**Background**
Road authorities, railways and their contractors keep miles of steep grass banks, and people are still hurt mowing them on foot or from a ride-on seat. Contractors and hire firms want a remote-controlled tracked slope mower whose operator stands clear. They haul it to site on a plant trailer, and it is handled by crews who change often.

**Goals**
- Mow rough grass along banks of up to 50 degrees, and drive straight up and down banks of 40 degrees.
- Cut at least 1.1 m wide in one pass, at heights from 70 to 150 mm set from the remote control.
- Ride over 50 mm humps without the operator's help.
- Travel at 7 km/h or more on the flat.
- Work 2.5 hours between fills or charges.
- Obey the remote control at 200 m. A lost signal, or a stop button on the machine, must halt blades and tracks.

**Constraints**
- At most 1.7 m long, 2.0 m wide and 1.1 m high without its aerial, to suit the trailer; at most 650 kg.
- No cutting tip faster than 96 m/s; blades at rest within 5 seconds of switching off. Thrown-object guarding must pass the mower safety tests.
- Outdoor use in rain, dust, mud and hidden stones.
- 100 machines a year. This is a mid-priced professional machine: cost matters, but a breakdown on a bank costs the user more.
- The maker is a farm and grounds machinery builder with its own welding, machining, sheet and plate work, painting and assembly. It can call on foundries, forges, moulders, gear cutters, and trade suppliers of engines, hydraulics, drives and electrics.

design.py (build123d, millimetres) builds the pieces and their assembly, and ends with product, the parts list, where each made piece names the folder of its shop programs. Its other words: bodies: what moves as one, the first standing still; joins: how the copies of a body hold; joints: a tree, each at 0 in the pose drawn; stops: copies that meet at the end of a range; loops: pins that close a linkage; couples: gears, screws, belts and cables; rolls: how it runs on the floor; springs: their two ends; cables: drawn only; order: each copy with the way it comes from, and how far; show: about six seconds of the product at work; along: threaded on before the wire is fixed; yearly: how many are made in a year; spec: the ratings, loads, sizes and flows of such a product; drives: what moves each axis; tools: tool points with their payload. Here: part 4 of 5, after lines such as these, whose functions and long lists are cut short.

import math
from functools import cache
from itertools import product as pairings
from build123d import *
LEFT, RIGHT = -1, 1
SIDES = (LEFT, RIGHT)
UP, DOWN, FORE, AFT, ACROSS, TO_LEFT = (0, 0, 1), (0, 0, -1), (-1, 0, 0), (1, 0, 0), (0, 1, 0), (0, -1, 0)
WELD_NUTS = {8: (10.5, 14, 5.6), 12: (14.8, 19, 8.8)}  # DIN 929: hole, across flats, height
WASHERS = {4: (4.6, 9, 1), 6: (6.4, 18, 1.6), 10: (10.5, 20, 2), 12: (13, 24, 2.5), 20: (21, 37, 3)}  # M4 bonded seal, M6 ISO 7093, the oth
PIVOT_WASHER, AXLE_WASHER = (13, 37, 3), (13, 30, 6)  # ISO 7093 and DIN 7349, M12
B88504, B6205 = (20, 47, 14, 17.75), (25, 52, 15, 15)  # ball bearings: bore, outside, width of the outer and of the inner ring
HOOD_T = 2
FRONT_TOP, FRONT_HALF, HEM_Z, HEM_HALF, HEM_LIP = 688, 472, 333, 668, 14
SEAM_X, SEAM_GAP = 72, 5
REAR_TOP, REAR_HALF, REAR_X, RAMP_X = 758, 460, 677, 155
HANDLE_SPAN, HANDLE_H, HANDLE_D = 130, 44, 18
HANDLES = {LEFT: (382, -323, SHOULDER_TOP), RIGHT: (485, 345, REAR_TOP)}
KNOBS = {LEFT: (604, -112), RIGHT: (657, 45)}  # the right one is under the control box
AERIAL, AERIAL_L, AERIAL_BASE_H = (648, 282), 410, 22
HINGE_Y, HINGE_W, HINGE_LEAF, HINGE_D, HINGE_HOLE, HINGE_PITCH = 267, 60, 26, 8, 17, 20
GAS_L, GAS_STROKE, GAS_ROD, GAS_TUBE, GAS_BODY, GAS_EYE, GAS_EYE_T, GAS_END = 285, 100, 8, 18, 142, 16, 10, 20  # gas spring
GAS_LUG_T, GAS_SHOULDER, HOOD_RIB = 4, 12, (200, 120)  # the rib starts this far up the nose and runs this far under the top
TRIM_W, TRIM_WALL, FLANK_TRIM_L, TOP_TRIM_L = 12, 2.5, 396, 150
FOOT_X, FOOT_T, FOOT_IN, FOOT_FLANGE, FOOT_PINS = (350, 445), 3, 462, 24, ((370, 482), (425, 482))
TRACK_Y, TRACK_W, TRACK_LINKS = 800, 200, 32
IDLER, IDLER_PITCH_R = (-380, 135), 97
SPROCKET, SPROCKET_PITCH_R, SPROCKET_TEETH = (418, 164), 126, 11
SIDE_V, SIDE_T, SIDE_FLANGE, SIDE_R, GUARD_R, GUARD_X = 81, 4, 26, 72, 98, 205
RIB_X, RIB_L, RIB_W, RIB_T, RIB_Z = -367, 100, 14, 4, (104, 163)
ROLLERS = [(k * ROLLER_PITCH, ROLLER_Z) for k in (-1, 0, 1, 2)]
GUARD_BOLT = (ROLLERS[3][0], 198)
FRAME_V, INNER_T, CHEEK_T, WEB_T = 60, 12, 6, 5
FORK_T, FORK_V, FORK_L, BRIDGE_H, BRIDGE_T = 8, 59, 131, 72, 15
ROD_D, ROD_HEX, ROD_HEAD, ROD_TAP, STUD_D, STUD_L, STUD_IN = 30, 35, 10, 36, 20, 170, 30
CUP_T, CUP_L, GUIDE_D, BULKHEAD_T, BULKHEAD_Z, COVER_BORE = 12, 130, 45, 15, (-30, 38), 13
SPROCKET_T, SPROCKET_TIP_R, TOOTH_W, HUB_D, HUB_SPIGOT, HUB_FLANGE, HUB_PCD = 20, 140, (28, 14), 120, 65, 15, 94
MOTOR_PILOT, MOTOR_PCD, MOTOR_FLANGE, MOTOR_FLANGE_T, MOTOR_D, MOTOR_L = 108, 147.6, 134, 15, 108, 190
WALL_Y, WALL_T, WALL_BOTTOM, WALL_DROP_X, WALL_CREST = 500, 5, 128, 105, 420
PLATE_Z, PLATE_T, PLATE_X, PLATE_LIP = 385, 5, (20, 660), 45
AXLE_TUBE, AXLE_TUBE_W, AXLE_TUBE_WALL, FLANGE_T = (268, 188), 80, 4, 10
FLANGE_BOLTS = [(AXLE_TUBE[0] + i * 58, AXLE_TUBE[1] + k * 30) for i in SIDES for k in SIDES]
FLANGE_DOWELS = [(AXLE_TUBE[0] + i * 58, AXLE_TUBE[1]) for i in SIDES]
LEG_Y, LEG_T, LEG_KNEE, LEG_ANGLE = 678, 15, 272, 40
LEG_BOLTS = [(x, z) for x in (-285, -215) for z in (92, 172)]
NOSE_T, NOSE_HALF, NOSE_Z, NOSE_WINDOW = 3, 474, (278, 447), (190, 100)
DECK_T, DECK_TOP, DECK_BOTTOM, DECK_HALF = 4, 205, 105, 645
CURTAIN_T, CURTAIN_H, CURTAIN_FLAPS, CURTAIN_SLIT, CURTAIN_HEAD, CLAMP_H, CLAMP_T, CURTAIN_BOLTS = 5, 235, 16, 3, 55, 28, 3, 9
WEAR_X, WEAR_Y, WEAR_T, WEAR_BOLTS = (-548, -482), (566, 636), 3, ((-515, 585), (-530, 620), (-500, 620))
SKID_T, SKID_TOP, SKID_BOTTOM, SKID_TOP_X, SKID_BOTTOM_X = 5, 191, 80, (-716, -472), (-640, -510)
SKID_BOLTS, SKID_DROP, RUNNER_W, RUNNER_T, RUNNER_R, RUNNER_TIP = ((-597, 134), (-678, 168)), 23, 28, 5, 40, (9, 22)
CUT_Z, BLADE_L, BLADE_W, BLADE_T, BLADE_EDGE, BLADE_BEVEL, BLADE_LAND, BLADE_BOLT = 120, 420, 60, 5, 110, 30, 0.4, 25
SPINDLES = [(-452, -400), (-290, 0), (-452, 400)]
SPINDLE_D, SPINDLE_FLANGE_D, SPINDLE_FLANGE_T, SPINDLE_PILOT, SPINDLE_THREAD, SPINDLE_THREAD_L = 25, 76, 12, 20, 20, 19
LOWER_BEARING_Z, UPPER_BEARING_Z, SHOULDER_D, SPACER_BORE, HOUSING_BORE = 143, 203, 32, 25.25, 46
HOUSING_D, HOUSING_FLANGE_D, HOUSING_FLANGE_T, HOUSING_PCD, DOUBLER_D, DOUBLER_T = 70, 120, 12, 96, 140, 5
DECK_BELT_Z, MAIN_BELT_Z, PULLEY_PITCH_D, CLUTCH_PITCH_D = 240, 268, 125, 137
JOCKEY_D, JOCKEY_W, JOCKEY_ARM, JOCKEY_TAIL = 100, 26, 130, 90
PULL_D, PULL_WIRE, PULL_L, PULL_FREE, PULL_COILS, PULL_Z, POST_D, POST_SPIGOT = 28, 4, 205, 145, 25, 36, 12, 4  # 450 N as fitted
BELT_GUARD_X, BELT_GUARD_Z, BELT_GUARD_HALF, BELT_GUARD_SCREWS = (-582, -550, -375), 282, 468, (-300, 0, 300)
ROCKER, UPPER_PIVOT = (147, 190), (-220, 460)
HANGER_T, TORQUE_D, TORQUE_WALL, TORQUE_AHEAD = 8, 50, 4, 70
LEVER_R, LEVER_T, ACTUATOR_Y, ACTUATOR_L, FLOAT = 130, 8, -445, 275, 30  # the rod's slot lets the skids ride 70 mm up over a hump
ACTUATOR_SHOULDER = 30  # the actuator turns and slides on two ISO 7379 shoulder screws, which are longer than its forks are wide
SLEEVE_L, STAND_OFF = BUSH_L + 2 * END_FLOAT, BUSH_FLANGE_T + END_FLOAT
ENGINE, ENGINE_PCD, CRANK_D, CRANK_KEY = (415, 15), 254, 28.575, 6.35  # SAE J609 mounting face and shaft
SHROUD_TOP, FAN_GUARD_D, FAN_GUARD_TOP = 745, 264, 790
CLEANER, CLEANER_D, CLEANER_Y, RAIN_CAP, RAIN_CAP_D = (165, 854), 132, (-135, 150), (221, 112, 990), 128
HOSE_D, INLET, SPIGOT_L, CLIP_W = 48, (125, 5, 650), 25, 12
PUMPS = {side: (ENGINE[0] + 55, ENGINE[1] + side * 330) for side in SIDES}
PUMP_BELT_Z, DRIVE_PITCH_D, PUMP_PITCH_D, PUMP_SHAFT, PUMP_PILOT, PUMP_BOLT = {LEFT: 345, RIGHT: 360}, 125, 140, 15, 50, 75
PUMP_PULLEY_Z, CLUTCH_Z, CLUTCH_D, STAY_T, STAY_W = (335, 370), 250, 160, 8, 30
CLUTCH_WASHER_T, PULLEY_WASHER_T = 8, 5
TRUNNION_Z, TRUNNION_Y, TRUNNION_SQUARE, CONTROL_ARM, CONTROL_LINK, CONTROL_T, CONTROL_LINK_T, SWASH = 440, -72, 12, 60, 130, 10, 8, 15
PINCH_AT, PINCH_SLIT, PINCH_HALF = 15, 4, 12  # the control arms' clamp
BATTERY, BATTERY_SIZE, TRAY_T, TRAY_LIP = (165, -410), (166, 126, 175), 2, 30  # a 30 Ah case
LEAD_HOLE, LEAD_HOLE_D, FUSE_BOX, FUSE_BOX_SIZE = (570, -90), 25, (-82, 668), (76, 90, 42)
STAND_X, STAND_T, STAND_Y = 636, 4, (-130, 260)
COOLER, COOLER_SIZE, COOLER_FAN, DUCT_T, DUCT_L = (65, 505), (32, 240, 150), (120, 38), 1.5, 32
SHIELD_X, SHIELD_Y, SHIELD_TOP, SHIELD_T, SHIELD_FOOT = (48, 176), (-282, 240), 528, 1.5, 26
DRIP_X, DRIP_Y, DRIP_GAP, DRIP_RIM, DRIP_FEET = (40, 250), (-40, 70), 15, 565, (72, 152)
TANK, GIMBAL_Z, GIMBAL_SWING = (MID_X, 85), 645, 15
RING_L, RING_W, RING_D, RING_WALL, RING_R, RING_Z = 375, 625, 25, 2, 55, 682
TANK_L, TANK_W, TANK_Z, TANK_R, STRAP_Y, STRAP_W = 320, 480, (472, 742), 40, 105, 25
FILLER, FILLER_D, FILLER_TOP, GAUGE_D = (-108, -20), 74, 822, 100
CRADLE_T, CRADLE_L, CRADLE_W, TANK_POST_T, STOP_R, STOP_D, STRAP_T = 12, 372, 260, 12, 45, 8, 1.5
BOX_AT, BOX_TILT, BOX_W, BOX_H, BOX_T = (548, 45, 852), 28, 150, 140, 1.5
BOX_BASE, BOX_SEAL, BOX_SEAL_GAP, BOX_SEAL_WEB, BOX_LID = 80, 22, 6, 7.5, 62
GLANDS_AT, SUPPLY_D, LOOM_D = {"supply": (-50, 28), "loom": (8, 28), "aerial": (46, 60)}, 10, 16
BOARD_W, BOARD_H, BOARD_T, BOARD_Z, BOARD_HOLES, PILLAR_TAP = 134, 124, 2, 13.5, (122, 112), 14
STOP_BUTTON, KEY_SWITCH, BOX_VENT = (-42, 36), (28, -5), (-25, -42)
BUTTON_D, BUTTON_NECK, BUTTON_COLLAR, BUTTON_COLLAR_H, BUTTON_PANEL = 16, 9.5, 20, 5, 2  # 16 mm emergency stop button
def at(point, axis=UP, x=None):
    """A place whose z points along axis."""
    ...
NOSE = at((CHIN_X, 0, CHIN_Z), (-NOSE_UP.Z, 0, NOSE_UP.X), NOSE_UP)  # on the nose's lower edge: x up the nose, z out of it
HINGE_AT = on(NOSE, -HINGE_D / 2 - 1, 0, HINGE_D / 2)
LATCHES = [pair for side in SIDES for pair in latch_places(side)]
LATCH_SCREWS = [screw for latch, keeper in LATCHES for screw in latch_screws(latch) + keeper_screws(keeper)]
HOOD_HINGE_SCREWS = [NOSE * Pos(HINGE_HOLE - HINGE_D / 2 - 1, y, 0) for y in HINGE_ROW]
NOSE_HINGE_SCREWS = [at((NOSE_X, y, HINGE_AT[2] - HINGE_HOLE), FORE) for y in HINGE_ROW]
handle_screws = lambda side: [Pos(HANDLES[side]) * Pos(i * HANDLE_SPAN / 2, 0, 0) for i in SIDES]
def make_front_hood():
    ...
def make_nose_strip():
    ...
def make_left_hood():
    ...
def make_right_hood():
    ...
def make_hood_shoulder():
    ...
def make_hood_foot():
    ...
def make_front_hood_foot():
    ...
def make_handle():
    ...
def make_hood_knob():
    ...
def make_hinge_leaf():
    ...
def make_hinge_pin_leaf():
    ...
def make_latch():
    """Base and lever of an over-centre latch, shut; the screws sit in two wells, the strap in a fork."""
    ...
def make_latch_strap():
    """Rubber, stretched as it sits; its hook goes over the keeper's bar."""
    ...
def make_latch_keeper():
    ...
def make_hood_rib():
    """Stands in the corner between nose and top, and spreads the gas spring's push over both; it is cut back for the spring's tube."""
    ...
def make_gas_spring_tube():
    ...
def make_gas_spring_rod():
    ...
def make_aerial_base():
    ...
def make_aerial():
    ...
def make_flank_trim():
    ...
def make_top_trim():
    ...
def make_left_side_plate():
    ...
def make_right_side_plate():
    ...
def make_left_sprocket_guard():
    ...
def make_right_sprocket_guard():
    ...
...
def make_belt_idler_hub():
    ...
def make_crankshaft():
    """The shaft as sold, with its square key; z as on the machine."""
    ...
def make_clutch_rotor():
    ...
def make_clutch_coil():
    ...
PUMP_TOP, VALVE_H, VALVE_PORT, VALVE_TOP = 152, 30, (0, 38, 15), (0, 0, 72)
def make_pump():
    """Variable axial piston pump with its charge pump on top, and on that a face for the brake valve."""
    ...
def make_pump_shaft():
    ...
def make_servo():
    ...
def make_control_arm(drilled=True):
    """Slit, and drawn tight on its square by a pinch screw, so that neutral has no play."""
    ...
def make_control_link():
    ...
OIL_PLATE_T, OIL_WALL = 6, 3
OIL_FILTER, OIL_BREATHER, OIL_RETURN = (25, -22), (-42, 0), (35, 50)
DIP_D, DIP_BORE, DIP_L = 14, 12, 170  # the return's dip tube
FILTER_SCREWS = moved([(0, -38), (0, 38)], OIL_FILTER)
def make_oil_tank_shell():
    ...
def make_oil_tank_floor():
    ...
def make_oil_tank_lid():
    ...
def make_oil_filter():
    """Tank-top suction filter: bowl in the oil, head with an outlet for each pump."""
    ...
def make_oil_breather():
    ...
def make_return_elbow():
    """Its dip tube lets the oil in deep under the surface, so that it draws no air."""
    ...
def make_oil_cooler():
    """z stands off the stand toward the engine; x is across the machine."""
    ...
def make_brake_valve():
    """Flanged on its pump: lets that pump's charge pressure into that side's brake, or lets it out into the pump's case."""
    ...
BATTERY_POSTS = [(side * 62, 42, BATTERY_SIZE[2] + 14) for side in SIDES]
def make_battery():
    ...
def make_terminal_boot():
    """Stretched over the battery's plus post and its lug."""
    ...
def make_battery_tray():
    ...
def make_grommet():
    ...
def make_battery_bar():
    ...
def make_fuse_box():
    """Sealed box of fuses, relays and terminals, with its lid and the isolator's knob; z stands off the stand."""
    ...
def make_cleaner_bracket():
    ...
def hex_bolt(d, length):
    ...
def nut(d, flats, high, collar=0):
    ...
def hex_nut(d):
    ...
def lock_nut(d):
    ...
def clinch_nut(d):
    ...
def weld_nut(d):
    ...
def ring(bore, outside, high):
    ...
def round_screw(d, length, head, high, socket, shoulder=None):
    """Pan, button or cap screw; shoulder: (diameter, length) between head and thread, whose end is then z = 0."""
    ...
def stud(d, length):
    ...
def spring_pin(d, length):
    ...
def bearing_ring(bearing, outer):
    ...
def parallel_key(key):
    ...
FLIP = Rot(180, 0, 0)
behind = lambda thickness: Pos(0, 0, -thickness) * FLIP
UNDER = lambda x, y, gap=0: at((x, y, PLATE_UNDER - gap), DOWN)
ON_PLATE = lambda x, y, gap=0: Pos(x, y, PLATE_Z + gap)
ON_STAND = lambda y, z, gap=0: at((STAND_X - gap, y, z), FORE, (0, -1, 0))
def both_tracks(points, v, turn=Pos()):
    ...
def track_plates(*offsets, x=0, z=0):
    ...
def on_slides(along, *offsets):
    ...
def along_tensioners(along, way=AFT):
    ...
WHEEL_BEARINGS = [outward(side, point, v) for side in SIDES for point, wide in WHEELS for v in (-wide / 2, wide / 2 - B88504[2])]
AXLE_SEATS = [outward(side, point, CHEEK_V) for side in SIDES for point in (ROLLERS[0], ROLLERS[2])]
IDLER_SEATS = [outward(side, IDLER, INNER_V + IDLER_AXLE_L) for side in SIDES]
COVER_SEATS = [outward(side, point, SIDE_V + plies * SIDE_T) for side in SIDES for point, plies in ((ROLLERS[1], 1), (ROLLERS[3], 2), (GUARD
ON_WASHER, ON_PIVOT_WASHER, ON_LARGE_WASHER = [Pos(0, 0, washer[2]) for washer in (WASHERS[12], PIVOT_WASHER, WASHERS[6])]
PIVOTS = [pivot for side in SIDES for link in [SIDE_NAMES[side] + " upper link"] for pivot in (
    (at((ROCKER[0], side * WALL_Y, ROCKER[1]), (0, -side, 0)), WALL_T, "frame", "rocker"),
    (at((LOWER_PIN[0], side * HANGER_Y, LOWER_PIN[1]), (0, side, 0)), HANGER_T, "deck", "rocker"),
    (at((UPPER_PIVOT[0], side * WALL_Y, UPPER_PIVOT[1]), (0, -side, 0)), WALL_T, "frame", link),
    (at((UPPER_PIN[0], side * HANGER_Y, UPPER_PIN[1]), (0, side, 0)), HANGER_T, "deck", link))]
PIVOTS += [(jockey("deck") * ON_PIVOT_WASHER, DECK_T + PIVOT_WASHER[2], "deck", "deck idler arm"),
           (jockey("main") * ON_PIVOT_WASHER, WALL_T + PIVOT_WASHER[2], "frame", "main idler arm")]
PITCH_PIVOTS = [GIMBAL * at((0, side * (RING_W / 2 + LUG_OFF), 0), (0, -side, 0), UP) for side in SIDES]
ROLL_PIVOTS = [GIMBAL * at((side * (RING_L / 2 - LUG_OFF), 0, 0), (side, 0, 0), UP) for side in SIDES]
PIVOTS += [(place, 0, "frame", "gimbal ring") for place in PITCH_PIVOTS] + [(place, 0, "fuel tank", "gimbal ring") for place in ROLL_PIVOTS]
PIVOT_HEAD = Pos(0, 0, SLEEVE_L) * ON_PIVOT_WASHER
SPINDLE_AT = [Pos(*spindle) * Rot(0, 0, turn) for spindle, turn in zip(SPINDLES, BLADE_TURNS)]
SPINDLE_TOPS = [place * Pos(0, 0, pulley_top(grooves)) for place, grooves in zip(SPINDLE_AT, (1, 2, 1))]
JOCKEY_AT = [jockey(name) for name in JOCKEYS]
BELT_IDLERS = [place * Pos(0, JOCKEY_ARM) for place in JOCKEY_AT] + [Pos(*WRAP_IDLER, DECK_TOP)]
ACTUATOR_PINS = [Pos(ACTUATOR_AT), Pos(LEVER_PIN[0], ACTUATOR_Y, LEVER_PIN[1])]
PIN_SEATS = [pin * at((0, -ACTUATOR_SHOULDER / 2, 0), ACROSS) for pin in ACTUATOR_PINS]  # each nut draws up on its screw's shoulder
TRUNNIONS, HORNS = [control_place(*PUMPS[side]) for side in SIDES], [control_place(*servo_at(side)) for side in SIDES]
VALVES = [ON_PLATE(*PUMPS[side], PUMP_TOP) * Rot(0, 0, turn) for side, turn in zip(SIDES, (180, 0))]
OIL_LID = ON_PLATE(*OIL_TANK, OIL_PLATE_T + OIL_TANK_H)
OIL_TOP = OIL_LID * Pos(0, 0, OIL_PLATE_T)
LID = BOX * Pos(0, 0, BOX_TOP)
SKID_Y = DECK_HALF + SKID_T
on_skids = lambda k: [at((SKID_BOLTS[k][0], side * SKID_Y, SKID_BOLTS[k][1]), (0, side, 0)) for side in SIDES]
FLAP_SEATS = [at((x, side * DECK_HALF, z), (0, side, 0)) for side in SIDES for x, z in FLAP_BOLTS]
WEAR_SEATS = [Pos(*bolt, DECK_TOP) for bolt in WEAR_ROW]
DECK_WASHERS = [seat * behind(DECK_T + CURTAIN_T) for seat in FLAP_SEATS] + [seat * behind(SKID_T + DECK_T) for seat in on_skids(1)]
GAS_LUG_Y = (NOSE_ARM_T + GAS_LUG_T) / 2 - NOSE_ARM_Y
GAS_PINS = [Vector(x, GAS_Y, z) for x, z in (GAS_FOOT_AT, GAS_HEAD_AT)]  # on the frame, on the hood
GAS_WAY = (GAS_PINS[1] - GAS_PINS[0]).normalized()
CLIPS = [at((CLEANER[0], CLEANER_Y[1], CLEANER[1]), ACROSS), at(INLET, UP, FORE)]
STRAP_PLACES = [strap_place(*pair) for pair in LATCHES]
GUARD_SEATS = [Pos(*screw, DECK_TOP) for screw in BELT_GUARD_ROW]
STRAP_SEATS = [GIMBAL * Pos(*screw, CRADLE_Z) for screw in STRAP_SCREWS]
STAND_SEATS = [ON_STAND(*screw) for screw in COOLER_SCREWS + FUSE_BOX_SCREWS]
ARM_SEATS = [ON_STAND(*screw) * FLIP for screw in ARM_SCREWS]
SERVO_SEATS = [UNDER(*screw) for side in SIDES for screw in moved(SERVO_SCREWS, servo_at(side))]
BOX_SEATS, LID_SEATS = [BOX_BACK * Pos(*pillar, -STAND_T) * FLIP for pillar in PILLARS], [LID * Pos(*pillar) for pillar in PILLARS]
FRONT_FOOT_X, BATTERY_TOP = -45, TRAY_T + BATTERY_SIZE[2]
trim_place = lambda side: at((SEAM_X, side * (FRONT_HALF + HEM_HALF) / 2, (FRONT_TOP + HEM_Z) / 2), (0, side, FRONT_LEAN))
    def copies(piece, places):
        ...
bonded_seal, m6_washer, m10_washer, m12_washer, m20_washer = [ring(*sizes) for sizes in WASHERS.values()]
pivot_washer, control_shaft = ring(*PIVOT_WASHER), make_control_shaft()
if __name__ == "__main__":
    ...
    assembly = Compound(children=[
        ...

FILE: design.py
        *copies(make_track_inner_plate(), track_plates(INNER_V + INNER_T / 2)),  # Track inner plate
        *copies(make_track_cheek(), track_plates(CHEEK_V - CHEEK_T / 2)),  # Track cheek
        *copies(make_track_web(), [place * WEB for place in track_plates(0)]),  # Track web
        *copies(make_track_bulkhead(), on_slides(BULKHEAD_AT, 0)),  # Track bulkhead
        *copies(weld_nut(12), both_tracks([GUARD_BOLT], FRAME_V, FLIP)),  # Cheek nut
        *copies(make_leg_boss(), both_tracks(LEG_BOLTS, INNER_V, FLIP)),  # Leg boss
        *copies(spring_pin(STOP_D, 26), both_tracks(FLANGE_DOWELS, -FRAME_V, FLIP)),  # Track dowel
        *copies(hex_bolt(12, 30), both_tracks(LEG_BOLTS, INNER_V - BOSS_L - LEG_T, FLIP)),  # Leg bolt with thread lock
        *copies(hex_bolt(12, 25), both_tracks(FLANGE_BOLTS, INNER_V - FLANGE_T, FLIP)),  # Flange bolt with thread lock
        *copies(make_track_roller(), both_tracks(ROLLERS, 0)),  # Track roller
        *copies(make_roller_spacer(), both_tracks(ROLLERS, -SPACER_L / 2)),  # Roller spacer
        *copies(make_roller_axle(), both_tracks(ROLLERS, INNER_V)),  # Roller axle
        *copies(make_idler_hub(), both_tracks([IDLER], 0)),  # Idler hub
        *copies(make_idler_wheel(), both_tracks([IDLER], 0)),  # Idler wheel
        *copies(make_idler_axle(), both_tracks([IDLER], INNER_V)),  # Idler axle
        *copies(bearing_ring(B88504, False), WHEEL_BEARINGS),  # Wheel bearing inner ring
        *copies(bearing_ring(B88504, True), WHEEL_BEARINGS),  # Wheel bearing outer ring
        *copies(ring(*AXLE_WASHER), AXLE_SEATS),  # Axle washer
        *copies(pivot_washer, IDLER_SEATS),  # Idler washer

        *copies(hex_bolt(12, 25), [seat * Pos(0, 0, AXLE_WASHER[2]) for seat in AXLE_SEATS]),  # Axle bolt with thread lock
        *copies(hex_bolt(12, 25), [seat * ON_PIVOT_WASHER for seat in IDLER_SEATS]),  # Idler bolt with thread lock
        *copies(make_fork_leg(), on_slides(0, FORK_T / 2 - FORK_V, FORK_V - FORK_T / 2)),  # Fork leg
        *copies(make_fork_bridge(), on_slides(FORK_L, 0)),  # Fork bridge
        *copies(make_fork_bush(), along_tensioners(FORK_L)),  # Fork bush
        *copies(make_fork_rod(), along_tensioners(FORK_L)),  # Fork rod
        *copies(make_track_spring(), along_tensioners(SPRING_SEAT)),  # Track spring
        *copies(make_spring_cup(), along_tensioners(CUP_BACK, FORE)),  # Spring cup
        *copies(stud(STUD_D, STUD_L), along_tensioners(FORK_L + ROD_L - STUD_IN + STUD_L)),  # Tension stud with thread lock
        *copies(hex_nut(STUD_D), along_tensioners(CUP_BACK)),  # Cage nut with thread lock
        *copies(hex_nut(STUD_D), along_tensioners(BULKHEAD_AT, FORE) + along_tensioners(BULKHEAD_AT + BULKHEAD_T)),  # Tension nut
        *copies(make_track_motor(), both_tracks([SPROCKET], 0)),  # Track motor
        *copies(make_motor_shaft(), both_tracks([SPROCKET], 0)),  # Track motor shaft
        *copies(hex_bolt(12, 30), both_tracks(moved(MOTOR_BOLTS, SPROCKET), INNER_V - MOTOR_FLANGE_T, FLIP)),  # Motor bolt with thread lock
        *copies(make_sprocket_hub(), both_tracks([SPROCKET], 0)),  # Sprocket hub
        *copies(make_sprocket(), both_tracks([SPROCKET], 0)),  # Sprocket
        *copies(hex_bolt(10, 35), both_tracks(moved(HUB_BOLTS, SPROCKET), SPROCKET_T / 2)),  # Sprocket bolt with thread lock
        *copies(m20_washer, both_tracks([SPROCKET], TAPER_END + 2)),  # Hub washer
        *copies(make_cover_spacer(), both_tracks([ROLLERS[1], ROLLERS[3], GUARD_BOLT], CHEEK_V)),  # Cover spacer
        Pos(0, -TRACK_Y, 0) * make_left_side_plate(),  # Left side plate-1
        Pos(0, TRACK_Y, 0) * make_right_side_plate(),  # Right side plate-1
        Pos(0, -TRACK_Y, 0) * make_left_sprocket_guard(),  # Left sprocket guard-1
        Pos(0, TRACK_Y, 0) * make_right_sprocket_guard(),  # Right sprocket guard-1
        *copies(make_side_rib(), [place * Pos(0, 0, z) for place in track_plates(SIDE_V + SIDE_T + RIB_T / 2, x=RIB_X) for z in RIB_Z]),  # Side rib
        *copies(m12_washer, COVER_SEATS),  # Cover washer
        *copies(hex_bolt(12, 45), [seat * ON_WASHER for seat in COVER_SEATS]),  # Cover bolt with thread lock

        Pos() * make_deck_top(),  # Deck top-1
        Pos() * make_deck_skirt(),  # Deck skirt-1
        *copies(make_baffle(), [Pos(*SPINDLES[1 + side], DECK_UNDER) * Rot(0, 0, -side * 12) for side in SIDES]),  # Baffle
        *copies(make_deck_hanger(), [Pos(0, side * (HANGER_Y - HANGER_T / 2), 0) for side in SIDES]),  # Deck hanger
        *copies(make_spindle_doubler(), [Pos(*spindle, DECK_TOP) for spindle in SPINDLES]),  # Spindle doubler
        LIP * make_curtain(),  # Curtain-1
        LIP * Pos(0, 0, CURTAIN_T) * make_curtain_strip(),  # Curtain strip-1
        *copies(hex_bolt(6, 20), [LIP * Pos(*bolt, CURTAIN_T + CLAMP_T) for bolt in CURTAIN_ROW]),  # Curtain bolt
        *copies(lock_nut(6), [LIP * Pos(*bolt) * behind(DECK_T) for bolt in CURTAIN_ROW]),  # Curtain nut
        *copies(make_corner_flap(), [Pos(0, side * (DECK_HALF - DECK_T - CURTAIN_T / 2), 0) for side in SIDES]),  # Corner flap
        *copies(hex_bolt(6, 20), FLAP_SEATS),  # Flap bolt
        *copies(m6_washer, DECK_WASHERS + WEAR_SEATS),  # Large washer
        *copies(lock_nut(6), [place * ON_LARGE_WASHER for place in DECK_WASHERS[:4]]),  # Flap nut
        *copies(make_wear_plate(), [Pos(WEAR_BOLTS[0][0], 0, DECK_UNDER) * Rot(0, 0, turn) for turn in (180, 0)]),  # Wear plate
        *copies(hex_bolt(6, 20), [seat * ON_LARGE_WASHER for seat in WEAR_SEATS]),  # Wear plate bolt
        *copies(lock_nut(6), [seat * behind(DECK_T + WEAR_T) for seat in WEAR_SEATS]),  # Wear plate nut
        *copies(make_skid(), [Pos(0, side * (SKID_Y - SKID_T / 2), 0) for side in SIDES]),  # Skid
        *copies(make_skid_runner(), [Pos(0, side * (DECK_HALF + 0.5 + RUNNER_W / 2), 0) for side in SIDES]),  # Skid runner
        *copies(m10_washer, on_skids(0)),  # Skid washer
        *copies(hex_bolt(10, 25), [place * Pos(0, 0, WASHERS[10][2]) for place in on_skids(0)]),  # Skid bolt
        *copies(lock_nut(10), [place * behind(SKID_T + DECK_T) for place in on_skids(0)]),  # Skid nut
        *copies(hex_bolt(6, 20), on_skids(1)),  # Skid screw
        *copies(lock_nut(6), [place * ON_LARGE_WASHER for place in DECK_WASHERS[4:]]),  # Small skid nut
        *copies(make_spindle_housing(), [Pos(*spindle) for spindle in SPINDLES]),  # Spindle housing
        *copies(hex_bolt(10, 20), [Pos(*bolt, DECK_TOP + DOUBLER_T) for spindle in SPINDLES for bolt in housing_bolts(spindle)]),  # Housing bolt with thread lock
        *copies(bearing_ring(B6205, False), [Pos(*spindle, z) for spindle in SPINDLES for z in (LOWER_BEARING_Z, UPPER_BEARING_Z)]),  # Spindle bearing inner ring
        *copies(bearing_ring(B6205, True), [Pos(*spindle, z) for spindle in SPINDLES for z in (LOWER_BEARING_Z, UPPER_BEARING_Z)]),  # Spindle bearing outer ring
        *copies(make_outer_spindle(), SPINDLE_AT[::2]),  # Outer spindle
        SPINDLE_AT[1] * make_centre_spindle(),  # Centre spindle-1
        *copies(make_bearing_spacer(), [place * Pos(0, 0, LOWER_BEARING_Z + B6205[2]) for place in SPINDLE_AT]),  # Bearing spacer
        *copies(make_pulley_spacer(), [place * Pos(0, 0, BEARING_TOP) for place in SPINDLE_AT]),  # Pulley spacer
        *copies(parallel_key(SPINDLE_KEY), [place * at((SPINDLE_D / 2 - SPINDLE_KEY[3], 0, SPINDLE_KEY_Z), AFT, UP) for place in SPINDLE_AT]),  # Spindle key
        *copies(make_outer_pulley(), [place * Pos(0, 0, PULLEY_Z) for place in SPINDLE_AT[::2]]),  # Outer pulley
        SPINDLE_AT[1] * Pos(0, 0, PULLEY_Z) * make_centre_pulley(),  # Centre pulley-1
        *copies(m20_washer, SPINDLE_TOPS),  # Spindle washer
        *copies(nut(20, 30, 10), [place * Pos(0, 0, WASHERS[20][2]) for place in SPINDLE_TOPS + both_tracks([SPROCKET], TAPER_END + 2)]),  # Shaft nut
        *copies(make_grass_cup(), [place * Pos(0, 0, CUT_Z + BLADE_T) for place in SPINDLE_AT]),  # Grass cup
        *copies(make_mower_blade(), [place * Pos(0, 0, CUT_Z) for place in SPINDLE_AT]),  # Mower blade
        *copies(hex_bolt(10, 20), [place * Pos(*bolt, CUT_Z) * FLIP for place in SPINDLE_AT for bolt in BLADE_BOLTS]),  # Blade bolt with thread lock
        Pos(0, 0, DECK_BELT_Z) * make_deck_belt(),  # Deck belt-1
        Pos(0, 0, MAIN_BELT_Z) * make_main_belt(),  # Main belt-1
        Pos() * make_belt_guard(),  # Belt guard-1
        *copies(hex_bolt(6, 12), [seat * Pos(0, 0, HOOD_T) for seat in GUARD_SEATS]),  # Guard screw with thread lock
        *copies(clinch_nut(6), [seat * behind(DECK_T) for seat in GUARD_SEATS]),  # Guard nut
        *copies(make_deck_post(), [Pos(*post, DECK_TOP) for post in DECK_POSTS]),  # Deck post
        *copies(hex_bolt(8, 16), [Pos(*post, DECK_UNDER) * FLIP for post in DECK_POSTS] + [Pos(*post, BELT_GUARD_Z) for post in GUARD_POSTS]),  # Post screw with thread lock
        BELT_IDLERS[2] * make_idler_boss(),  # Idler boss-1
        *copies(pivot_washer, JOCKEY_AT),  # Arm washer
        *copies(make_idler_arm(), JOCKEY_AT),  # Idler arm
        *copies(make_belt_idler(), BELT_IDLERS),  # Belt idler
        *copies(make_belt_idler_hub(), BELT_IDLERS),  # Belt idler hub
        *copies(hex_bolt(12, 45), [place * Pos(0, 0, JOCKEY_HUB_TOP) for place in BELT_IDLERS]),  # Belt idler bolt with thread lock
        *copies(make_short_spring_post(), [place * Pos(JOCKEY_TAIL, 0, ARM_HIGH) for place in JOCKEY_AT]),  # Short spring post
        *copies(make_long_spring_post(), [place * Pos(*JOCKEY_POST) for place in JOCKEY_AT]),  # Long spring post
        *copies(make_belt_spring(), [place * at((JOCKEY_TAIL, POST_D / 2, PULL_Z), ACROSS) for place in JOCKEY_AT]),  # Belt spring

        *copies(make_rocker_arm(), [link_place(ROCKER, side) for side in SIDES]),  # Rocker arm
        Pos(TORQUE_AT[0], 0, TORQUE_AT[1]) * make_torque_tube(),  # Torque tube-1
        Pos(0, ACTUATOR_Y, 0) * make_lift_lever(),  # Lift lever-1
        *copies(make_upper_link(), [link_place(UPPER_PIVOT, side) for side in SIDES]),  # Upper link
        *copies(make_pivot_bush(), [pivot[0] * Pos(0, 0, STAND_OFF) * FLIP for pivot in PIVOTS]),  # Pivot bush
        *copies(make_pivot_sleeve(), [pivot[0] for pivot in PIVOTS]),  # Pivot sleeve
        *copies(pivot_washer, [pivot[0] * Pos(0, 0, SLEEVE_L) for pivot in PIVOTS]),  # Pivot washer
        *copies(hex_bolt(12, 45), [pivot[0] * PIVOT_HEAD for pivot in PIVOTS if pivot[1]]),  # Pivot bolt
        *copies(lock_nut(12), [pivot[0] * behind(pivot[1]) for pivot in PIVOTS if pivot[1]]),  # Pivot nut
        ACTUATOR_PINS[0] * make_lift_actuator(),  # Lift actuator-1
        ACTUATOR_PINS[1] * make_lift_actuator_rod(),  # Lift actuator rod-1
        *copies(round_screw(8, 13, 16, 7, 5, (10, ACTUATOR_SHOULDER)), PIN_SEATS),  # Actuator bolt
        *copies(lock_nut(8), [seat * behind(0) for seat in PIN_SEATS]),  # Actuator nut

        ENGINE_AT * make_engine(),  # Engine-1
        Pos(*ENGINE) * make_crankshaft(),  # Crankshaft-1
        Pos(*ENGINE, SHROUD_TOP) * make_fan_guard(),  # Fan guard-1
        *copies(hex_bolt(10, 25), [UNDER(*bolt) for bolt in moved(ENGINE_BOLTS, ENGINE)]),  # Engine bolt with thread lock
        Pos(*ENGINE, PUMP_PULLEY_Z[0]) * make_crank_pulley(),  # Crank pulley-1
        Pos(*ENGINE) * make_clutch_rotor(),  # Clutch pulley-1
        Pos(*ENGINE) * make_clutch_coil(),  # Clutch coil-1
        Pos(*ENGINE, CLUTCH_Z) * FLIP * make_clutch_washer(),  # Clutch washer-1
        Pos(*ENGINE, CLUTCH_Z) * behind(CLUTCH_WASHER_T) * hex_bolt(12, 30),  # Clutch bolt with thread lock-1
        Pos() * make_heat_shield(),  # Heat shield-1
        *copies(make_drip_tray_foot(), [Pos(x, sum(DRIP_Y) / 2, SHIELD_TOP + DRIP_GAP / 2) for x in DRIP_FEET]),  # Drip tray foot
        Pos() * make_drip_tray(),  # Drip tray-1
        *copies(hex_bolt(5, 8), [ON_PLATE(*screw, SHIELD_T) for screw in SHIELD_SCREWS]),  # Shield screw with thread lock
        Pos() * make_silencer(),  # Silencer-1
        *copies(hex_bolt(8, 16), [UNDER(*foot) for foot in SILENCER_FEET]),  # Silencer bolt with thread lock
        Pos() * make_cleaner_bracket(),  # Cleaner bracket-1
        Pos(CLEANER[0], 0, CLEANER[1]) * make_air_cleaner(),  # Air cleaner-1
        *copies(hex_bolt(8, 16), [Pos(*foot, CLEANER_FOOT_Z - STAND_T) * FLIP for foot in CLEANER_FEET] + [Pos(*foot, SHROUD_TOP + STAND_T) for foot in BRACKET_FEET]),  # Cleaner bolt with thread lock
        Pos() * make_intake_hose(),  # Intake hose-1
        *copies(make_hose_clip(), [tip * Pos(0, 0, 4 - SPIGOT_L) for tip in CLIPS]),  # Hose clip

        *copies(make_pump(), [ON_PLATE(*PUMPS[side]) for side in SIDES]),  # Pump
        *copies(make_pump_shaft(), [ON_PLATE(*PUMPS[side]) for side in SIDES]),  # Pump shaft
        *copies(control_shaft, TRUNNIONS),  # Swashplate trunnion
        *copies(hex_bolt(10, 20), [UNDER(*bolt) for side in SIDES for bolt in pump_bolts(side)]),  # Pump bolt with thread lock
        *copies(make_pump_pulley(), [Pos(*PUMPS[LEFT], PUMP_PULLEY_Z[0]), Pos(*PUMPS[RIGHT], PUMP_PULLEY_Z[1]) * FLIP]),  # Pump pulley
        *copies(make_pulley_washer(), [Pos(*PUMPS[side], PUMP_PULLEY_Z[0]) * FLIP for side in SIDES]),  # Pulley washer
        *copies(hex_bolt(6, 20), [Pos(*PUMPS[side], PUMP_PULLEY_Z[0]) * behind(PULLEY_WASHER_T) for side in SIDES]),  # Pulley screw with thread lock
        *copies(make_pump_belt(), [line * Pos(0, 0, PUMP_BELT_Z[side]) for side, line in zip(SIDES, PUMP_LINES)]),  # Pump belt
        *copies(make_pump_tensioner(), TENSIONERS),  # Pump tensioner
        *copies(make_pump_tensioner_arm(), TENSIONERS),  # Pump tensioner arm
        *copies(make_pump_tensioner_roller(), [place * Pos(TENSION_ARM) for place in TENSIONERS]),  # Pump tensioner roller
        *copies(hex_bolt(10, 20), [place * Pos(0, 0, PLATE_Z) for place in TENSIONERS]),  # Tensioner bolt with thread lock
        *copies(make_servo(), [ON_PLATE(*servo_at(side)) for side in SIDES]),  # Pump servo
        *copies(control_shaft, HORNS),  # Pump servo shaft
        *copies(hex_bolt(6, 16), SERVO_SEATS),  # Servo screw with thread lock
        *copies(make_control_arm(), TRUNNIONS + HORNS),  # Control arm
        *copies(round_screw(5, 20, 8.5, 5, 4), [place * at((-PINCH_AT, PINCH_HALF, CONTROL_T / 2), ACROSS) for place in TRUNNIONS + HORNS]),  # Pinch screw with thread lock
        *copies(make_control_link(), [place * Pos(CONTROL_ARM, 0, CONTROL_T) for place in TRUNNIONS]),  # Control link
        *copies(round_screw(6, 11, 13, 5.5, 4, (8, CONTROL_LINK_T + 2)), [place * Pos(CONTROL_ARM, 0, CONTROL_T) for place in TRUNNIONS + HORNS]),  # Link screw with thread lock
        ON_PLATE(*OIL_TANK) * make_oil_tank_floor(),  # Oil tank floor-1
        ON_PLATE(*OIL_TANK, OIL_PLATE_T) * make_oil_tank_shell(),  # Oil tank shell-1
        OIL_LID * make_oil_tank_lid(),  # Oil tank lid-1
        *copies(hex_bolt(8, 20), [ON_PLATE(*screw, OIL_PLATE_T) for screw in moved(OIL_TANK_SCREWS, OIL_TANK)]),  # Oil tank bolt with thread lock
        OIL_TOP * Pos(*OIL_FILTER) * make_oil_filter(),  # Oil filter-1
        *copies(hex_bolt(6, 12), [OIL_TOP * Pos(*screw, 6) for screw in FILTER_SCREWS]),  # Filter screw with thread lock
        OIL_TOP * Pos(*OIL_BREATHER) * make_oil_breather(),  # Oil breather-1
        OIL_TOP * Pos(*OIL_RETURN) * make_return_elbow(),  # Return elbow-1
        ON_STAND(*COOLER) * make_oil_cooler(),  # Oil cooler-1
        ON_STAND(*FUSE_BOX) * make_fuse_box(),  # Fuse box-1
        *copies(hex_bolt(6, 12), [seat * Pos(0, 0, 3) for seat in STAND_SEATS]),  # Stand screw with thread lock
        *copies(clinch_nut(6), [seat * behind(STAND_T) for seat in STAND_SEATS]),  # Stand nut
        *copies(make_brake_valve(), VALVES),  # Brake valve
        *copies(round_screw(6, 40, 10, 6, 5), [valve * Pos(*screw, VALVE_H) for valve in VALVES for screw in VALVE_SCREWS]),  # Valve screw with thread lock
        ON_PLATE(*LEAD_HOLE) * make_grommet(),  # Grommet-1
        ON_PLATE(*BATTERY) * make_battery_tray(),  # Battery tray-1
        ON_PLATE(*BATTERY, TRAY_T) * make_battery(),  # Battery-1
        ON_PLATE(*BATTERY, TRAY_T) * Pos(BATTERY_POSTS[1]) * make_terminal_boot(),  # Terminal boot-1
        ON_PLATE(*BATTERY, BATTERY_TOP) * make_battery_bar(),  # Battery bar-1
        *copies(stud(6, 210), [ON_PLATE(*place, BATTERY_TOP + 17) for place in BATTERY_RODS]),  # Battery rod
        *copies(lock_nut(6), [ON_PLATE(*place, BATTERY_TOP + WALL_T) for place in BATTERY_RODS] + [UNDER(*place) for place in BATTERY_RODS]),  # Battery nut

        *copies(make_gimbal_tube(), [Pos(*TANK, RING_Z) * Rot(0, 0, turn) for turn in (0, 180)]),  # Gimbal tube
        *copies(make_gimbal_lug(), PITCH_PIVOTS + ROLL_PIVOTS),  # Gimbal lug
        *copies(spring_pin(STOP_D, 26), [place * Pos(-STOP_R, 0, -TANK_POST_T) for place in PITCH_PIVOTS + ROLL_PIVOTS]),  # Gimbal stop pin
        *copies(hex_bolt(12, 35), [place * PIVOT_HEAD for place in PITCH_PIVOTS + ROLL_PIVOTS]),  # Gimbal bolt with thread lock
        *copies(make_cradle_end(), ROLL_PIVOTS),  # Cradle end
        GIMBAL * Pos(0, 0, CRADLE_Z) * make_cradle_floor(),  # Cradle floor-1
        *copies(make_tank_pad(), [GIMBAL * Pos(0, side * STRAP_Y, CRADLE_Z) for side in SIDES]),  # Tank pad
        GIMBAL * make_fuel_tank(),  # Fuel tank-1
        GIMBAL * Pos(*FILLER, TANK_HIGH + 4) * make_fuel_cap(),  # Fuel cap-1
        *copies(make_tank_strap(), [GIMBAL * Pos(0, side * STRAP_Y, 0) for side in SIDES]),  # Tank strap
        *copies(hex_bolt(6, 12), [seat * Pos(0, 0, STRAP_T) for seat in STRAP_SEATS]),  # Strap screw with thread lock

        Pos() * make_box_arm(),  # Box arm-1
        *copies(hex_bolt(6, 12), [seat * Pos(0, 0, STAND_T) for seat in ARM_SEATS]),  # Arm bolt with thread lock
        *copies(clinch_nut(6), [seat * behind(STAND_T) for seat in ARM_SEATS]),  # Arm nut
        BOX * make_box_base(),  # Box base-1
        BOX * Pos(0, 0, BOX_BASE + BOX_SEAL_GAP / 2) * make_box_seal(),  # Box seal-1
        LID * make_box_lid(),  # Box lid-1
        BOX * Pos(0, 0, BOARD_Z) * make_controller_board(),  # Controller board-1
        *copies(ring(4.3, 8, BOARD_Z - BOX_T), [BOX * Pos(*pillar, BOX_T) for pillar in PILLARS]),  # Board spacer
        *copies(make_box_pillar(), [BOX * Pos(*pillar, BOARD_Z + BOARD_T) for pillar in PILLARS]),  # Box pillar
        *copies(round_screw(4, 30, 7, 4, 3), [seat * Pos(0, 0, WASHERS[4][2]) for seat in BOX_SEATS]),  # Box screw with thread lock
        *copies(round_screw(4, 12, 7.6, 2.2, 2.5), [seat * Pos(0, 0, WASHERS[4][2]) for seat in LID_SEATS]),  # Lid screw with thread lock
        *copies(bonded_seal, [BOX_BACK * Pos(*pillar) for pillar in PILLARS] + BOX_SEATS + LID_SEATS),  # Bonded seal
        BOX * AERIAL_GLAND * cable_gland(12, 5),  # Aerial gland-1
        BOX * AERIAL_GLAND * behind(BOX_T) * nut(12, 17, 4),  # Aerial gland nut-1
        BOX * SUPPLY_GLAND * cable_gland(20, SUPPLY_D),  # Supply gland-1
        BOX * SUPPLY_GLAND * behind(BOX_T) * nut(20, 24, 4),  # Supply gland nut-1
        BOX * GLAND * cable_gland(25, LOOM_D),  # Cable gland-1
        BOX * GLAND * behind(BOX_T) * nut(25, 30, 4),  # Gland nut-1
        LID * Pos(*BOX_VENT) * make_box_vent(),  # Box vent-1
        LID * Pos(*BOX_VENT) * behind(BOX_T) * nut(12, 17, 4),  # Vent nut-1
        LID * Pos(*STOP_BUTTON) * make_stop_button(),  # Emergency stop button-1
        LID * Pos(*STOP_BUTTON) * make_stop_head(),  # Emergency stop head-1
        LID * Pos(*STOP_BUTTON, BUTTON_PANEL - BOX_T) * make_stop_nut(),  # Emergency stop nut-1
        LID * Pos(*STOP_BUTTON) * make_stop_contacts(),  # Emergency stop contacts-1
        LID * Pos(*KEY_SWITCH) * make_key_switch(),  # Key switch-1
        LID * Pos(*KEY_SWITCH, -BOX_T) * FLIP * nut(16, 19, 4),  # Switch nut-1

        Pos() * make_front_hood(),  # Front hood-1
        NOSE * make_nose_strip(),  # Nose strip-1
        Pos(0, GAS_LUG_Y, 0) * make_hood_rib(),  # Hood rib-1
        at(GAS_PINS[0] + GAS_WAY * GAS_L, ACROSS, -GAS_WAY) * make_gas_spring_rod(),  # Gas spring rod-1
        at(GAS_PINS[1], ACROSS, -GAS_WAY) * make_gas_spring_tube(),  # Gas spring tube-1
        *copies(round_screw(6, 11, 13, 5.5, 4, (8, GAS_SHOULDER)), [at(pin, ACROSS) * Pos(0, 0, -GAS_SHOULDER / 2) for pin in GAS_PINS]),  # Gas spring screw

        *copies(lock_nut(6), [at(pin, ACROSS) * behind(GAS_SHOULDER / 2 + GAS_LUG_T) for pin in GAS_PINS]),  # Gas spring nut
        *copies(make_front_hood_foot(), [Pos(FRONT_FOOT_X, 0, WALL_CREST) * Rot(0, 0, turn) for turn in (180, 0)]),  # Front hood foot
        *copies(make_flank_trim(), [trim_place(side) for side in SIDES]),  # Flank trim
        *copies(make_top_trim(), [Pos(SEAM_X, side * (FRONT_HALF - 5 - TOP_TRIM_L / 2), FRONT_TOP) for side in SIDES]),  # Top trim
        *copies(make_hinge_leaf(), [NOSE * Pos(-HINGE_D / 2 - 1, side * HINGE_Y, HINGE_D / 2) for side in SIDES]),  # Hinge leaf
        *copies(make_hinge_pin_leaf(), [at((HINGE_AT[0], side * HINGE_Y, HINGE_AT[2]), AFT, DOWN) for side in SIDES]),  # Hinge pin leaf
        *copies(round_screw(5, 8, 9.5, 2.75, 3), [place * Pos(0, 0, 2) for place in HOOD_HINGE_SCREWS + NOSE_HINGE_SCREWS]),  # Hinge screw with thread lock
        *copies(clinch_nut(5), [place * behind(HOOD_T) for place in HOOD_HINGE_SCREWS] + [place * behind(NOSE_T) for place in NOSE_HINGE_SCREWS]),  # Hinge nut
        Pos() * make_left_hood(),  # Left hood-1
        Pos() * make_right_hood(),  # Right hood-1
        Pos() * make_hood_shoulder(),  # Hood shoulder-1
        *copies(make_hood_foot(), [ON_PLATE(sum(FOOT_X) / 2, 0) * Rot(0, 0, turn) for turn in (180, 0)]),  # Hood foot
        *copies(round_screw(8, 12, 13, 8, 6), [ON_PLATE(*pin) for pin in HOOD_PINS]),  # Hood pin with thread lock
        *copies(make_handle(), [Pos(HANDLES[side]) for side in SIDES]),  # Handle
        *copies(hex_bolt(8, 16), [screw * Pos(0, 0, -HOOD_T) * FLIP for side in SIDES for screw in handle_screws(side)]),  # Handle bolt with thread lock
        *copies(make_hood_knob(), [Pos(*KNOBS[side], REAR_TOP) for side in SIDES]),  # Hood knob
        Pos(*AERIAL, REAR_TOP) * make_aerial_base(),  # Aerial base-1
        Pos(*AERIAL, REAR_TOP + AERIAL_BASE_H) * make_aerial(),  # Aerial-1
        Pos(*AERIAL, REAR_TOP) * behind(HOOD_T) * nut(10, 17, 8),  # Aerial nut-1
        *copies(make_latch(), [latch for latch, _ in LATCHES]),  # Latch
        *copies(make_latch_strap(), STRAP_PLACES),  # Latch strap
        *copies(make_latch_keeper(), [keeper for _, keeper in LATCHES]),  # Latch keeper
        *copies(round_screw(4, 8, 7.6, 2.2, 2.5), [screw * Pos(0, 0, 2) for screw in LATCH_SCREWS]),  # Latch screw with thread lock
        *copies(clinch_nut(4), [screw * behind(HOOD_T) for screw in LATCH_SCREWS]),  # Latch nut
    ])


# ---------------------------------------------------------------- product

def made(names, material, finish, **more):
    return {name: {"folder": name.lower().replace(" ", "_"), "material": material, "finish": finish, **more} for name in names.split(", ")}


def bought(names, what, **more):
    return {name: {"bought": what, **more} for name in names.split(", ")}


def unit(what, **parts):
    """The parts of one bought unit, each as (material, finish, grams, threads)."""
    return {name.replace("_", " "): {"bought": what, "material": material, "finish": finish, "grams": grams, **({"threads": threads[0]} if threads else {})}
            for name, (material, finish, grams, *threads) in parts.items()}


def thread(male, d, z0, z1, places=((0, 0),), pitch=None):
    pitch = pitch or {4: 0.7, 5: 0.8, 6: 1, 8: 1.25, 10: 1.5, 12: 1.75, 20: 2.5}[d]
    return [{"male": male, "d": d, "pitch": pitch, "from": [x, y, z0], "to": [x, y, z1]} for x, y in places]


def some(name, *numbers):
    return [f"{name}-{number}" for number in numbers]


def each(name, count, k=0):
    """The k-th set of count copies."""
    return some(name, *range(k * count + 1, (k + 1) * count + 1))


def copy_of(names, k=0):
    return [f"{name}-{k + 1}" for name in names.split(", ")]


def joined(how, first, others):
    return [[first, other, how] for other in others]


def put(names, way=UP, travel=60, **more):
    return {"put": [names] if isinstance(names, str) else names, "from": list(way), "travel": travel, **more}


def steer(names, *path):
    return {"put": [names] if isinstance(names, str) else names, "path": [list(move) for move in path]}


def start(name):
    return {"put": [name]}


def wound(name):
    return {"put": [name], "in_place": "wound"}


def group(name, *steps):
    return {"group": name, "steps": list(steps)}


def hinge(name, carrier, point, axis, moves=None, **more):
    return {"name": name, "type": "hinge", "on": carrier, "moves": moves or name, "at": list(point), "axis": list(axis), **more}


def axis_of(place, sign=1):
    return tuple(Plane(place).z_dir * sign)


S235, S355, DC01, FREE_CUTTING = "mild steel S235", "structural steel S355", "steel DC01", "free-cutting steel 11SMnPb30"
ORANGE, RED, GREY, BLACK, ZINC = "#f58a1f paint", "#c8281c paint", "#2b3138 paint", "black paint", "zinc steel"
ENGINE_NAME = ("petrol engine, air-cooled V-twin 726 cc, 18.6 kW at 3600 rpm, 55 N m, vertical shaft 28.575 mm, with starter, 15 A stator, electronic governor, "
               "choke and fuel solenoids, oil pressure switch and harness plug")
MOTOR_NAME = "hydraulic orbital wheel motor 250 cc, 470 N m at 140 bar, with spring-applied brake 500 N m and release screw"

pieces = {
    **made("Front hood, Nose strip, Left hood, Right hood, Hood shoulder, Hood foot, Front hood foot", DC01, ORANGE),
    **made("Engine plate, Side wall, Tube flange, Left leg, Right leg, Track inner plate, Track cheek, Deck hanger, Rocker arm, Upper link, Lift lever, Idler wheel, Fork leg, Fork bridge", S355, GREY),
    **made("Front cross tube, Middle cross tube, Rear cross tube, Nose arm, Nose plate, Rear wall, Stand, Idler bracket, Clutch stay, Battery tray, Actuator lug, Tank post, Track web, Leg boss, "
           "Idler hub, Fork bush, Left side plate, Right side plate, Left sprocket guard, Right sprocket guard, Side rib, Deck top, Deck skirt, Baffle, Spindle doubler, Belt guard, Torque tube, "
           "Idler arm, Short spring post, Long spring post, Oil tank floor, Oil tank shell, Oil tank lid, Curtain strip", S235, GREY),
    **made("Gimbal tube, Gimbal lug, Cradle end, Cradle floor, Tank strap, Cleaner bracket", S235, BLACK),
    **made("Skid, Skid runner", S235, RED),
    **made("Box base, Box lid", DC01, RED),
    **made("Control arm, Control link, Battery bar, Clutch washer, Pulley washer", S235, ZINC),
    **made("Roller axle, Idler axle, Cover spacer, Spring cup, Pivot sleeve, Bearing spacer, Pulley spacer, Grass cup, Spindle housing, Outer pulley, Centre pulley, Crank pulley, Pump pulley", FREE_CUTTING, ZINC),
    **made("Track roller, Sprocket hub, Outer spindle, Centre spindle", "steel C45", ZINC),
    **made("Sprocket, Mower blade", "wear steel 450 HB", BLACK),
    **made("Track spring, Belt spring", "spring steel", BLACK),
    **made("Heat shield, Drip tray, Drip tray foot", "stainless steel 304", "stainless steel"),
    **made("Box pillar", "aluminium 6061-T6", "aluminium"),
    **made("Curtain, Tank pad, Corner flap", "rubber EPDM", "black rubber"),
    **made("Controller board", "FR4", "green plastic"),
    **made("Track bulkhead, Gas spring lug", S355, GREY), **made("Box arm", S355, BLACK), **made("Hood rib", S235, ORANGE), **made("Roller spacer", S235, ZINC),
    **made("Plate rib", S355, GREY), **made("Knob bracket, Idler boss", S235, GREY), **made("Cooler duct", DC01, GREY), **made("Fork rod, Deck post", FREE_CUTTING, ZINC),
    **made("Wear plate", "wear steel 450 HB", BLACK),

    **bought("Flange bolt with thread lock, Axle bolt with thread lock, Idler bolt with thread lock", "ISO4017 M12x25"),
    **bought("Leg bolt with thread lock, Motor bolt with thread lock, Clutch bolt with thread lock", "ISO4017 M12x30"),
    **bought("Gimbal bolt with thread lock", "ISO4017 M12x35"),
    **bought("Cover bolt with thread lock, Pivot bolt, Belt idler bolt with thread lock", "ISO4017 M12x45"),
    **bought("Housing bolt with thread lock, Blade bolt with thread lock, Pump bolt with thread lock, Tensioner bolt with thread lock", "ISO4017 M10x20"),
    **bought("Engine bolt with thread lock, Skid bolt", "ISO4017 M10x25"), **bought("Sprocket bolt with thread lock", "ISO4017 M10x35"),
    **unit(f"shoulder screw 10 x {ACTUATOR_SHOULDER}, M8, ISO 7379, 12.9", Actuator_bolt=("steel", "blackened steel", 33, thread(True, 8, 0, -13))),
    **bought("Actuator nut", "ISO7040 M8"),
    **bought("Silencer bolt with thread lock, Cleaner bolt with thread lock, Handle bolt with thread lock, Post screw with thread lock", "ISO4017 M8x16"),
    **bought("Oil tank bolt with thread lock", "ISO4017 M8x20"), **bought("Hood pin with thread lock", "ISO4762 M8x12"),
    **bought("Guard screw with thread lock, Strap screw with thread lock, Filter screw with thread lock, Stand screw with thread lock, Arm bolt with thread lock",
             "ISO4017 M6x12"),
    **bought("Pinch screw with thread lock", "ISO4762 M5x20"), **bought("Shield screw with thread lock", "ISO4017 M5x8"),
    **bought("Servo screw with thread lock", "ISO4017 M6x16"), **bought("Valve screw with thread lock", "ISO4762 M6x40"),
    **bought("Curtain bolt, Flap bolt, Wear plate bolt, Skid screw, Pulley screw with thread lock", "ISO4017 M6x20"),
    **bought("Hinge screw with thread lock", "ISO7380 M5x8", finish=ZINC),
    **bought("Box screw with thread lock", "ISO4762 M4x30"), **bought("Lid screw with thread lock", "ISO7380 M4x12"), **bought("Latch screw with thread lock", "ISO7380 M4x8"),
    **bought("Latch nut", "CLINCH M4"),
    **bought("Hinge nut", "CLINCH M5"), **bought("Guard nut, Stand nut, Arm nut", "CLINCH M6"),
    **unit("hexagon weld nut DIN 929 M8, plain steel", Weld_nut=("mild steel", GREY, 6, thread(False, 8, -0.8, WELD_NUTS[8][2]))),
    **unit("hexagon weld nut DIN 929 M12, plain steel", Cheek_nut=("mild steel", GREY, 14, thread(False, 12, -1.2, WELD_NUTS[12][2]))),
    **unit("slotted spring pin ISO 8752 8 x 26, heavy duty", Gimbal_stop_pin=("spring steel", "blackened steel", 6), Track_dowel=("spring steel", "blackened steel", 6)),
    **unit("bonded seal M4, 4.6 x 9 x 1, nitrile", Bonded_seal=("steel", ZINC, 0.3)),
    **bought("Tension stud with thread lock", f"ROD M{STUD_D}x{STUD_L}"), **bought("Battery rod", "ROD M6x210"),
    **bought("Tension nut, Cage nut with thread lock", f"ISO4032 M{STUD_D}"), **bought("Pivot nut", "ISO7040 M12"),
    **bought("Skid nut", "ISO7040 M10"), **bought("Battery nut, Small skid nut, Curtain nut, Flap nut, Wear plate nut, Gas spring nut", "ISO7040 M6"),
    **bought("Cover washer", "ISO7089 M12"), **bought("Skid washer", "ISO7089 M10"),
    **bought("Hub washer, Spindle washer", "ISO7089 M20"),
    **unit("sealed ball bearing 88504, 20 x 47 x 14, inner ring 17.75 wide", Wheel_bearing_inner_ring=("steel", "steel", 45), Wheel_bearing_outer_ring=("steel", "steel", 72)),
    **unit("sealed ball bearing 6205-2RS, 25 x 52 x 15", Spindle_bearing_inner_ring=("steel", "steel", 46), Spindle_bearing_outer_ring=("steel", "steel", 82)),
    **unit("large washer ISO7093 M12, 37 x 3, zinc steel", Pivot_washer=("steel", ZINC, 22), Arm_washer=("steel", ZINC, 22), Idler_washer=("steel", ZINC, 22)),
    **unit("thick washer DIN7349 M12, 30 x 6, zinc steel", Axle_washer=("steel", ZINC, 27)),
    **unit("self-locking thin nut M20 x 1.5, all-metal, zinc steel", Shaft_nut=("steel", ZINC, 35, thread(False, 20, 0, 10, pitch=1.5))),
    **unit("large washer ISO7093 M6, 18 x 1.6, zinc steel", Large_washer=("steel", ZINC, 3)),
    **unit("shoulder screw 8 x 10, M6, ISO 7379, 12.9", Link_screw_with_thread_lock=("steel", "blackened steel", 11, thread(True, 6, 0, -11))),
    **unit("shoulder screw 8 x 12, M6, ISO 7379, 12.9", Gas_spring_screw=("steel", "blackened steel", 12, thread(True, 6, 0, -11))),
    **unit(f"gas spring with eyes 8/18, stroke {GAS_STROKE}, length {GAS_L}, 400 N", Gas_spring_tube=("steel", BLACK, 100), Gas_spring_rod=("steel", "chrome", 70)),
    **unit("parallel key DIN6885 A 8 x 7 x 20, steel C45", Spindle_key=("steel C45", "steel", 8)),
    **unit("flanged plain bush 20 x 23 x 16.5, flange 30, plastic", Pivot_bush=("filled pa6 with solid lubricant", "dark grey plastic", 3)),
    **unit("spacer sleeve 4.3 x 8 x 12, aluminium", Board_spacer=("aluminium", "aluminium", 1)),
    **unit(f"rubber track {TRACK_W} x 72 x {TRACK_LINKS}, steel cords and cores", Rubber_track=("rubber", "black rubber", 24000)),
    **unit("V-belt B85, 17 x 11, aramid cord, pitch length 2200", Deck_belt=("rubber", "black rubber", 420)),
    **unit("V-belt B71, 17 x 11, aramid cord, pitch length 1850", Main_belt=("rubber", "black rubber", 340)),
    **unit("narrow V-belt XPA 1107, 12.7 x 10, cogged, aramid cord", Pump_belt=("rubber", "black rubber", 120)),
    **unit("rotary belt tensioner 20 N m, arm 84, with flat roller 90 x 40", Pump_tensioner=("aluminium", "aluminium", 300, thread(False, 10, PLATE_UNDER, PLATE_UNDER - 20)),
           Pump_tensioner_arm=("aluminium", "aluminium", 200), Pump_tensioner_roller=("PA6-GF30", "black plastic", 250)),
    **unit("flat idler pulley 100 x 26 with sealed ball bearing, bore 12", Belt_idler=("steel", ZINC, 380), Belt_idler_hub=("steel", ZINC, 70)),
    **unit(MOTOR_NAME, Track_motor=("cast iron", BLACK, 16500), Track_motor_shaft=("steel", "steel", 1500, thread(True, 20, TAPER_END, TAPER_END + 20, pitch=1.5))),
    **unit(ENGINE_NAME, Engine=("aluminium", BLACK, 41300,
                                thread(False, 10, 0, 24, ENGINE_BOLTS) + thread(False, 8, SHROUD, SHROUD - 18, moved(BRACKET_FEET, (-ENGINE[0], -ENGINE[1])))),
           Crankshaft=("steel", "steel", 3700, thread(False, 12, CLUTCH_Z + 2, CLUTCH_Z + 36)), Fan_guard=("steel", BLACK, 500)),
    **unit("electromagnetic blade clutch and brake 12 V 4 A, 240 N m, pulley B 137", Clutch_pulley=("steel", ZINC, 3600), Clutch_coil=("steel", ZINC, 1900)),
    **unit("silencer for a V-twin engine, with headers and tail pipe",
           Silencer=("aluminised steel", BLACK, 4200, thread(False, 8, PLATE_Z, PLATE_Z + 16, SILENCER_FEET))),
    **unit("canister air cleaner 5 inch with rain cap and dust valve",
           Air_cleaner=("PP", "black plastic", 1400, thread(False, 8, CLEANER_FOOT_Z - CLEANER[1], CLEANER_FOOT_Z - CLEANER[1] + 16,
                                                            moved(CLEANER_FEET, (-CLEANER[0], 0))))),
    **unit("moulded intake hose, bore 40", Intake_hose=("rubber EPDM", "black rubber", 280)),
    **unit("worm drive hose clip DIN 3017, 32 to 50 x 12", Hose_clip=("stainless steel", "stainless steel", 20)),
    **unit("variable axial piston pump 16 cc, 210 bar, with charge pump, reliefs and bypass",
           Pump=("aluminium", "aluminium", 5100, thread(False, 10, 0, 14, [(side * PUMP_BOLT, 0) for side in SIDES]) + thread(False, 6, PUMP_TOP, PUMP_TOP - 14, VALVE_SCREWS)),
           Pump_shaft=("steel", "steel", 300, thread(False, 6, PUMP_PULLEY_Z[0] - PLATE_Z + 1, PUMP_PULLEY_Z[0] - PLATE_Z + 17)),
           Swashplate_trunnion=("steel", "steel", 85)),
    **unit("rotary servo actuator 12 V 3 A, 15 N m, with potentiometer and centring spring", Pump_servo=("aluminium", BLACK, 1100, thread(False, 6, 0, 14, SERVO_SCREWS)),
           Pump_servo_shaft=("steel", "steel", 100)),
    **unit("electric linear actuator 12 V 8 A, 6000 N, 5 mm/s, stroke 50, self-locking, with potentiometer and end switches",
           Lift_actuator=("aluminium", "aluminium", 1300), Lift_actuator_rod=("stainless steel", "chrome", 400)),
    **unit("tank-top suction oil filter 25 micron", Oil_filter=("aluminium", "aluminium", 650)),
    **unit("filler breather cap M20 x 1.5", Oil_breather=("PA6", "black plastic", 40, thread(True, 20, 0, -12, pitch=1.5))),
    **unit(f"hydraulic banjo elbow M16 x 1.5 with dip tube, {DIP_L} long", Return_elbow=("steel", ZINC, 140, thread(True, 16, 0, -10, pitch=1.5))),
    **unit("oil cooler 240 x 150 x 32 with guarded fan 12 V 1.5 A", Oil_cooler=("aluminium", BLACK, 1500)),
    **unit("brake release solenoid valve 3/2, 12 V 1.2 A, flange mounted", Brake_valve=("aluminium", "aluminium", 400)),
    **unit("sealed lead battery 12 V 30 Ah", Battery=("PP", "black plastic", 9000)),
    **unit("terminal boot for a 16 mm post", Terminal_boot=("rubber EPDM", "red rubber", 6)),
    **unit("fuse and relay box IP65 with battery isolator, 30 A main fuse, six blade fuses, starter relay and ignition relay", Fuse_box=("PA6", "black plastic", 350)),
    **unit("fuel tank 25 l with four pick-ups, filter and vented cap", Fuel_tank=("HDPE", "black plastic", 2600), Fuel_cap=("HDPE", "black plastic", 120)),
    **unit("endless rubber lid seal 150 x 140, T section", Box_seal=("rubber EPDM", "black rubber", 40)),
    **unit("cable gland M25 x 1.5", Cable_gland=("PA6", "black plastic", 16, thread(True, 25, 0, -7, pitch=1.5))),
    **unit("cable gland M20 x 1.5", Supply_gland=("PA6", "black plastic", 10, thread(True, 20, 0, -7, pitch=1.5))),
    **unit("membrane vent plug M12 x 1.5, IP67", Box_vent=("PA6", "black plastic", 3, thread(True, 12, 0, -7, pitch=1.5))),
    **unit("cable gland M12 x 1.5", Aerial_gland=("PA6", "black plastic", 4, thread(True, 12, 0, -7, pitch=1.5))),
    **unit("gland lock nut M12 x 1.5", Aerial_gland_nut=("PA6", "black plastic", 1, thread(False, 12, 0, 4, pitch=1.5)),
           Vent_nut=("PA6", "black plastic", 1, thread(False, 12, 0, 4, pitch=1.5))),
    **unit("gland lock nut M20 x 1.5", Supply_gland_nut=("PA6", "black plastic", 2, thread(False, 20, 0, 4, pitch=1.5))),
    **unit("gland lock nut M25 x 1.5", Gland_nut=("PA6", "black plastic", 3, thread(False, 25, 0, 4, pitch=1.5))),
    **unit("emergency stop button 16 mm, 30 mm head, twist release, 2 NC",
           Emergency_stop_button=("PA6", "black plastic", 5, thread(True, 16, -BUTTON_NECK, -0.5, pitch=1)), Emergency_stop_head=("PA6", "red plastic", 6),
           Emergency_stop_nut=("PA6", "grey plastic", 1.5, thread(False, 16, -5.9, -BUTTON_PANEL, pitch=1)), Emergency_stop_contacts=("PA6", "grey plastic", 5)),
    **unit("open rubber ring for a 25 mm hole in 5 mm plate, bore 19", Grommet=("rubber EPDM", "black rubber", 3)),
    **unit("key switch 16 mm, 12 V 3 A", Key_switch=("zinc", "black plastic", 40, thread(True, 16, 0, -12, pitch=1))),
    **unit("panel nut M16 x 1", Switch_nut=("brass", "nickel", 3, thread(False, 16, 0, 4, pitch=1))),
    **unit("whip aerial 434 MHz with through-hole base", Aerial_base=("PA6", "black plastic", 30, thread(True, 10, 0, -12, pitch=1)),
           Aerial=("stainless steel", "stainless steel", 35)),
    **unit("panel nut M10 x 1", Aerial_nut=("brass", "nickel", 10, thread(False, 10, 0, 8, pitch=1))),
    **unit(f"rubber edge trim with steel clip core, {FLANK_TRIM_L} long", Flank_trim=("rubber EPDM", "black rubber", 35)),
    **unit(f"rubber edge trim with steel clip core, {TOP_TRIM_L} long", Top_trim=("rubber EPDM", "black rubber", 13)),
    **unit("butt hinge 60 x 52, stainless", Hinge_leaf=("stainless steel", "stainless steel", 28), Hinge_pin_leaf=("stainless steel", "stainless steel", 38)),
    **unit("bow handle 130, M8", Handle=("PA6", "black plastic", 65, thread(False, 8, 0, 16, [(side * HANDLE_SPAN / 2, 0) for side in SIDES]))),
    **unit("star knob 38, stud M8 x 16", Hood_knob=("PA6", "black plastic", 25, thread(True, 8, 0, -16))),
    **unit("over-centre hood latch 76 x 24 with rubber strap and keeper", Latch=("PA6", "black plastic", 30), Latch_strap=("rubber EPDM", "black rubber", 8),
           Latch_keeper=("steel", ZINC, 10)),
}
pieces["Fork rod"]["threads"] = thread(False, STUD_D, ROD_L, ROD_L - ROD_TAP)
